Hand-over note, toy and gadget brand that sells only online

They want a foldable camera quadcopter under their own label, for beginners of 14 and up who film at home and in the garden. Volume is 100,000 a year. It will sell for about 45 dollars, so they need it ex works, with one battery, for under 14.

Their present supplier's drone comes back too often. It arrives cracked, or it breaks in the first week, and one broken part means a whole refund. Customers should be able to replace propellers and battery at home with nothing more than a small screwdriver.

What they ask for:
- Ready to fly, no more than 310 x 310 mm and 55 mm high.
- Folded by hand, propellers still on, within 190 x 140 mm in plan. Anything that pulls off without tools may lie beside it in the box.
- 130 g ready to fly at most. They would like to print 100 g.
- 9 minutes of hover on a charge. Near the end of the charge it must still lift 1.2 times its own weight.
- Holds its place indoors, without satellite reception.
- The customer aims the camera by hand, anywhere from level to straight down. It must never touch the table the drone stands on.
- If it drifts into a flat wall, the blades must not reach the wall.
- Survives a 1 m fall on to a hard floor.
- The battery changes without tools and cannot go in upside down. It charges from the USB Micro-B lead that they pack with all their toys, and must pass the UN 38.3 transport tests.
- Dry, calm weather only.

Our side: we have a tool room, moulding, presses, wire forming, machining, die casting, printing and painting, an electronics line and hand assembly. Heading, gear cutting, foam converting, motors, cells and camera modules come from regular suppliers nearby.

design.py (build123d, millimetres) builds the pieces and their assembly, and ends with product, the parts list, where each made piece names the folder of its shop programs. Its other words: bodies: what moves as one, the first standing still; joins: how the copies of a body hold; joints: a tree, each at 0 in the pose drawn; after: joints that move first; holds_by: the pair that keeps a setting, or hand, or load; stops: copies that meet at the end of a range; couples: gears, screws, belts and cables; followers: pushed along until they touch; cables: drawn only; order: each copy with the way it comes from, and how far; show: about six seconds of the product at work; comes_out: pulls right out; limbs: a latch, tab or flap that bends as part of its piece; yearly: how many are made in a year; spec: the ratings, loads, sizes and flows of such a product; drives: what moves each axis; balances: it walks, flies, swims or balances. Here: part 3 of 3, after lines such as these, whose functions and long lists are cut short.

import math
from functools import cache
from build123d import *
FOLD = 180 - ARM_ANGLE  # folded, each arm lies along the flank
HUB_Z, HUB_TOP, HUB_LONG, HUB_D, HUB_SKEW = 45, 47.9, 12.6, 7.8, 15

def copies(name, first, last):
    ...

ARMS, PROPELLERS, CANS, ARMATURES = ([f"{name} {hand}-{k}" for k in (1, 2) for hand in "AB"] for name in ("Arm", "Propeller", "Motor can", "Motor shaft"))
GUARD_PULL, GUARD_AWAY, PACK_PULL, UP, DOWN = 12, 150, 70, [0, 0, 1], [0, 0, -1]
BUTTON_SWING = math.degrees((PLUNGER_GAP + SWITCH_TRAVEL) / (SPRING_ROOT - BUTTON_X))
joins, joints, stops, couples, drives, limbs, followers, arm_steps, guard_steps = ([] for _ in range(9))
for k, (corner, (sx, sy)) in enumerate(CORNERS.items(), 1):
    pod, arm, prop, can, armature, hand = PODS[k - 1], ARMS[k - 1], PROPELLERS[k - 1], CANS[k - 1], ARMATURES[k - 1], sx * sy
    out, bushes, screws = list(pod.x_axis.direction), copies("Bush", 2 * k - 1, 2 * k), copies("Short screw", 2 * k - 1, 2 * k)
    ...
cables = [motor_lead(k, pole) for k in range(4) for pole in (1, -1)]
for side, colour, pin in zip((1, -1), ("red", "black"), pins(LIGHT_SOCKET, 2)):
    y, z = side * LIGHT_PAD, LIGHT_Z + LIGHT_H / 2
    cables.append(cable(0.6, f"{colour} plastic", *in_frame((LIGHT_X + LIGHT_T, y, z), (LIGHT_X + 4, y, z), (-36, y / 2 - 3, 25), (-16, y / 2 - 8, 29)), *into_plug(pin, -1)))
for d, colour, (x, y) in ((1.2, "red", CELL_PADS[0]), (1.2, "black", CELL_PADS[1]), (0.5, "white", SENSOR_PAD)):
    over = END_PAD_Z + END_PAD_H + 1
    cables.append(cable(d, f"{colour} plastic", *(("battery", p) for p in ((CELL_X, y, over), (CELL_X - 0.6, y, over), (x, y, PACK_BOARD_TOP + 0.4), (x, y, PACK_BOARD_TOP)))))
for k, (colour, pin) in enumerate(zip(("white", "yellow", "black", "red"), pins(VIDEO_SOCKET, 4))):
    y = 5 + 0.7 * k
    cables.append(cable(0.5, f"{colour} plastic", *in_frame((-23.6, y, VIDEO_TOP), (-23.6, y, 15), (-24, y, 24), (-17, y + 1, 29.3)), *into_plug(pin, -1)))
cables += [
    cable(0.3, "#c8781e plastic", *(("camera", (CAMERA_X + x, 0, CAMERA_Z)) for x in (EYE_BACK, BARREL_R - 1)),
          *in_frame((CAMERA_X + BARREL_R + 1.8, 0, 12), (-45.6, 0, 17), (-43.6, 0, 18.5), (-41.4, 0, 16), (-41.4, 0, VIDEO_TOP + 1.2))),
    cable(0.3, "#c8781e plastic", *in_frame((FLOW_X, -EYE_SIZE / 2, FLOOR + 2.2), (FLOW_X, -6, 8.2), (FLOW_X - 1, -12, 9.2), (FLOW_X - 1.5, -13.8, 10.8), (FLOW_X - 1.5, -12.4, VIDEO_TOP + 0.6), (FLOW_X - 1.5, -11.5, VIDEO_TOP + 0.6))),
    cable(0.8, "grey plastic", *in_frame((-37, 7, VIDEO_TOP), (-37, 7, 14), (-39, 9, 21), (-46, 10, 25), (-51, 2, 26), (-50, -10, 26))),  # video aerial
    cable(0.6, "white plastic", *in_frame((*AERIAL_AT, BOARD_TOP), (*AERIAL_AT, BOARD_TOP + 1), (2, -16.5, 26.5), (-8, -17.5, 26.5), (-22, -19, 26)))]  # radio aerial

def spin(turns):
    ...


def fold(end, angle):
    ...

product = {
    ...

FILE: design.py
    "followers": [*followers, {"joint": "switch", "between": ["Switch stem-1", "button"], "toward": -1}],
    "stops": [
        *stops, {"joint": "camera tilt", "at": 0, "between": ["Camera half-1", "Lower shell-1"]}, {"joint": "camera tilt", "at": 90, "between": ["Camera half-1", "Camera clamp-1"]},
        {"joint": "battery", "at": 0, "between": ["Battery tray-1", "Lower shell-1"]}],
    "couples": couples,
    "drives": drives,
    "cables": cables,
    "balances": True,
    "order": [
        {"put": ["Lower shell-1"]},
        {"group": "camera", "steps": [{"put": ["Camera half-1"]}, {"put": ["Camera module-1"], "from": [0, 1, 0], "travel": 10}, {"put": ["Camera half-2"], "from": [0, 1, 0], "travel": 10},
                                      *({"put": [f"Friction washer-{k}"], "from": [0, side, 0], "travel": 6} for k, side in ((1, -1), (2, 1)))]},
        {"put": ["@camera"], "from": UP, "travel": 25},
        *({"put": parts, "from": UP, "travel": 25} for parts in (
            ["Nose lens-1"], ["Camera clamp-1"], copies("Long screw", 9, 10), ["Light board-1", "Flow camera-1"], ["Foam pad-1"], ["Video module-1"], copies("Short screw", 13, 14))),
        {"group": "flight board", "steps": [{"put": ["Flight board-1"]}, {"put": ["Switch body-1", "Switch stem-1"], "from": UP, "travel": 8},
                                            {"put": [*copies("Socket", 1, 5), "Video socket-1"], "from": UP, "travel": 8}, {"put": copies("Contact", 1, 2), "from": DOWN, "travel": 5},
                                            *({"put": [part], "from": UP, "travel": 8} for part in ("Baro ring-1", "Baro foam-1"))]},
        {"put": ["@flight board"], "from": UP, "travel": 20}, {"put": copies("Short screw", 9, 12), "from": UP, "travel": 12},
        *arm_steps,
        {"put": [*copies("Plug", 1, 5), "Video plug-1"], "from": UP, "travel": 8},
        {"group": "upper shell", "steps": [{"put": ["Upper shell-1"]}, {"put": ["Power button-1"], "from": DOWN, "travel": 18}, {"put": ["Short screw-15"], "from": DOWN, "travel": 18}]},
        {"put": ["@upper shell"], "from": UP, "travel": 30}, {"put": copies("Long screw", 1, 8), "from": DOWN, "travel": 22},
        {"put": PROPELLERS, "from": UP, "travel": 12}, {"put": copies("Propeller screw", 1, 4), "from": UP, "travel": 12},
        {"group": "battery board", "steps": [{"put": ["Battery board-1"]}, {"put": ["Battery jack-1"], "from": UP, "travel": 6}]},
        {"group": "cell", "steps": [{"put": ["Cell-1"]}, *({"put": [f"End pad-{k}"], "from": [side, 0, 0], "travel": 5} for k, side in ((1, -1), (2, 1)))]},
        {"group": "pack", "steps": [{"put": ["Battery tray-1"]}, *({"put": parts, "from": UP, "travel": 18} for parts in (["Cell pad-1"], ["@cell"], ["@battery board"], ["Battery lid-1"], copies("Long screw", 11, 14)))]},
        {"put": ["@pack"], "from": [1, 0, 0], "travel": PACK_PULL},
        *guard_steps],
    "show": [
        {"move": {"button": BUTTON_SWING}, "seconds": 0.2}, {"move": {"button": 0}, "light": True, "seconds": 0.2},
        {"move": {**spin(2), "camera tilt": 90}, "seconds": 1.2}, {"move": {**spin(8), "camera tilt": 0}, "seconds": 2.2, "steady": True}, {"move": spin(9), "seconds": 0.6},
        # With the guards on, an arm folds only half way.
        {"move": fold("front", FOLD / 2), "seconds": 0.8}, {"move": fold("front", 0), "seconds": 0.6}, {"move": fold("rear", FOLD / 2), "seconds": 0.8}],
    "spec": {"grams": 113, "size": [274, 277, HUB_TOP], "volts": 3.7, "watts": 12.5, "run_hours": 0.15},
}
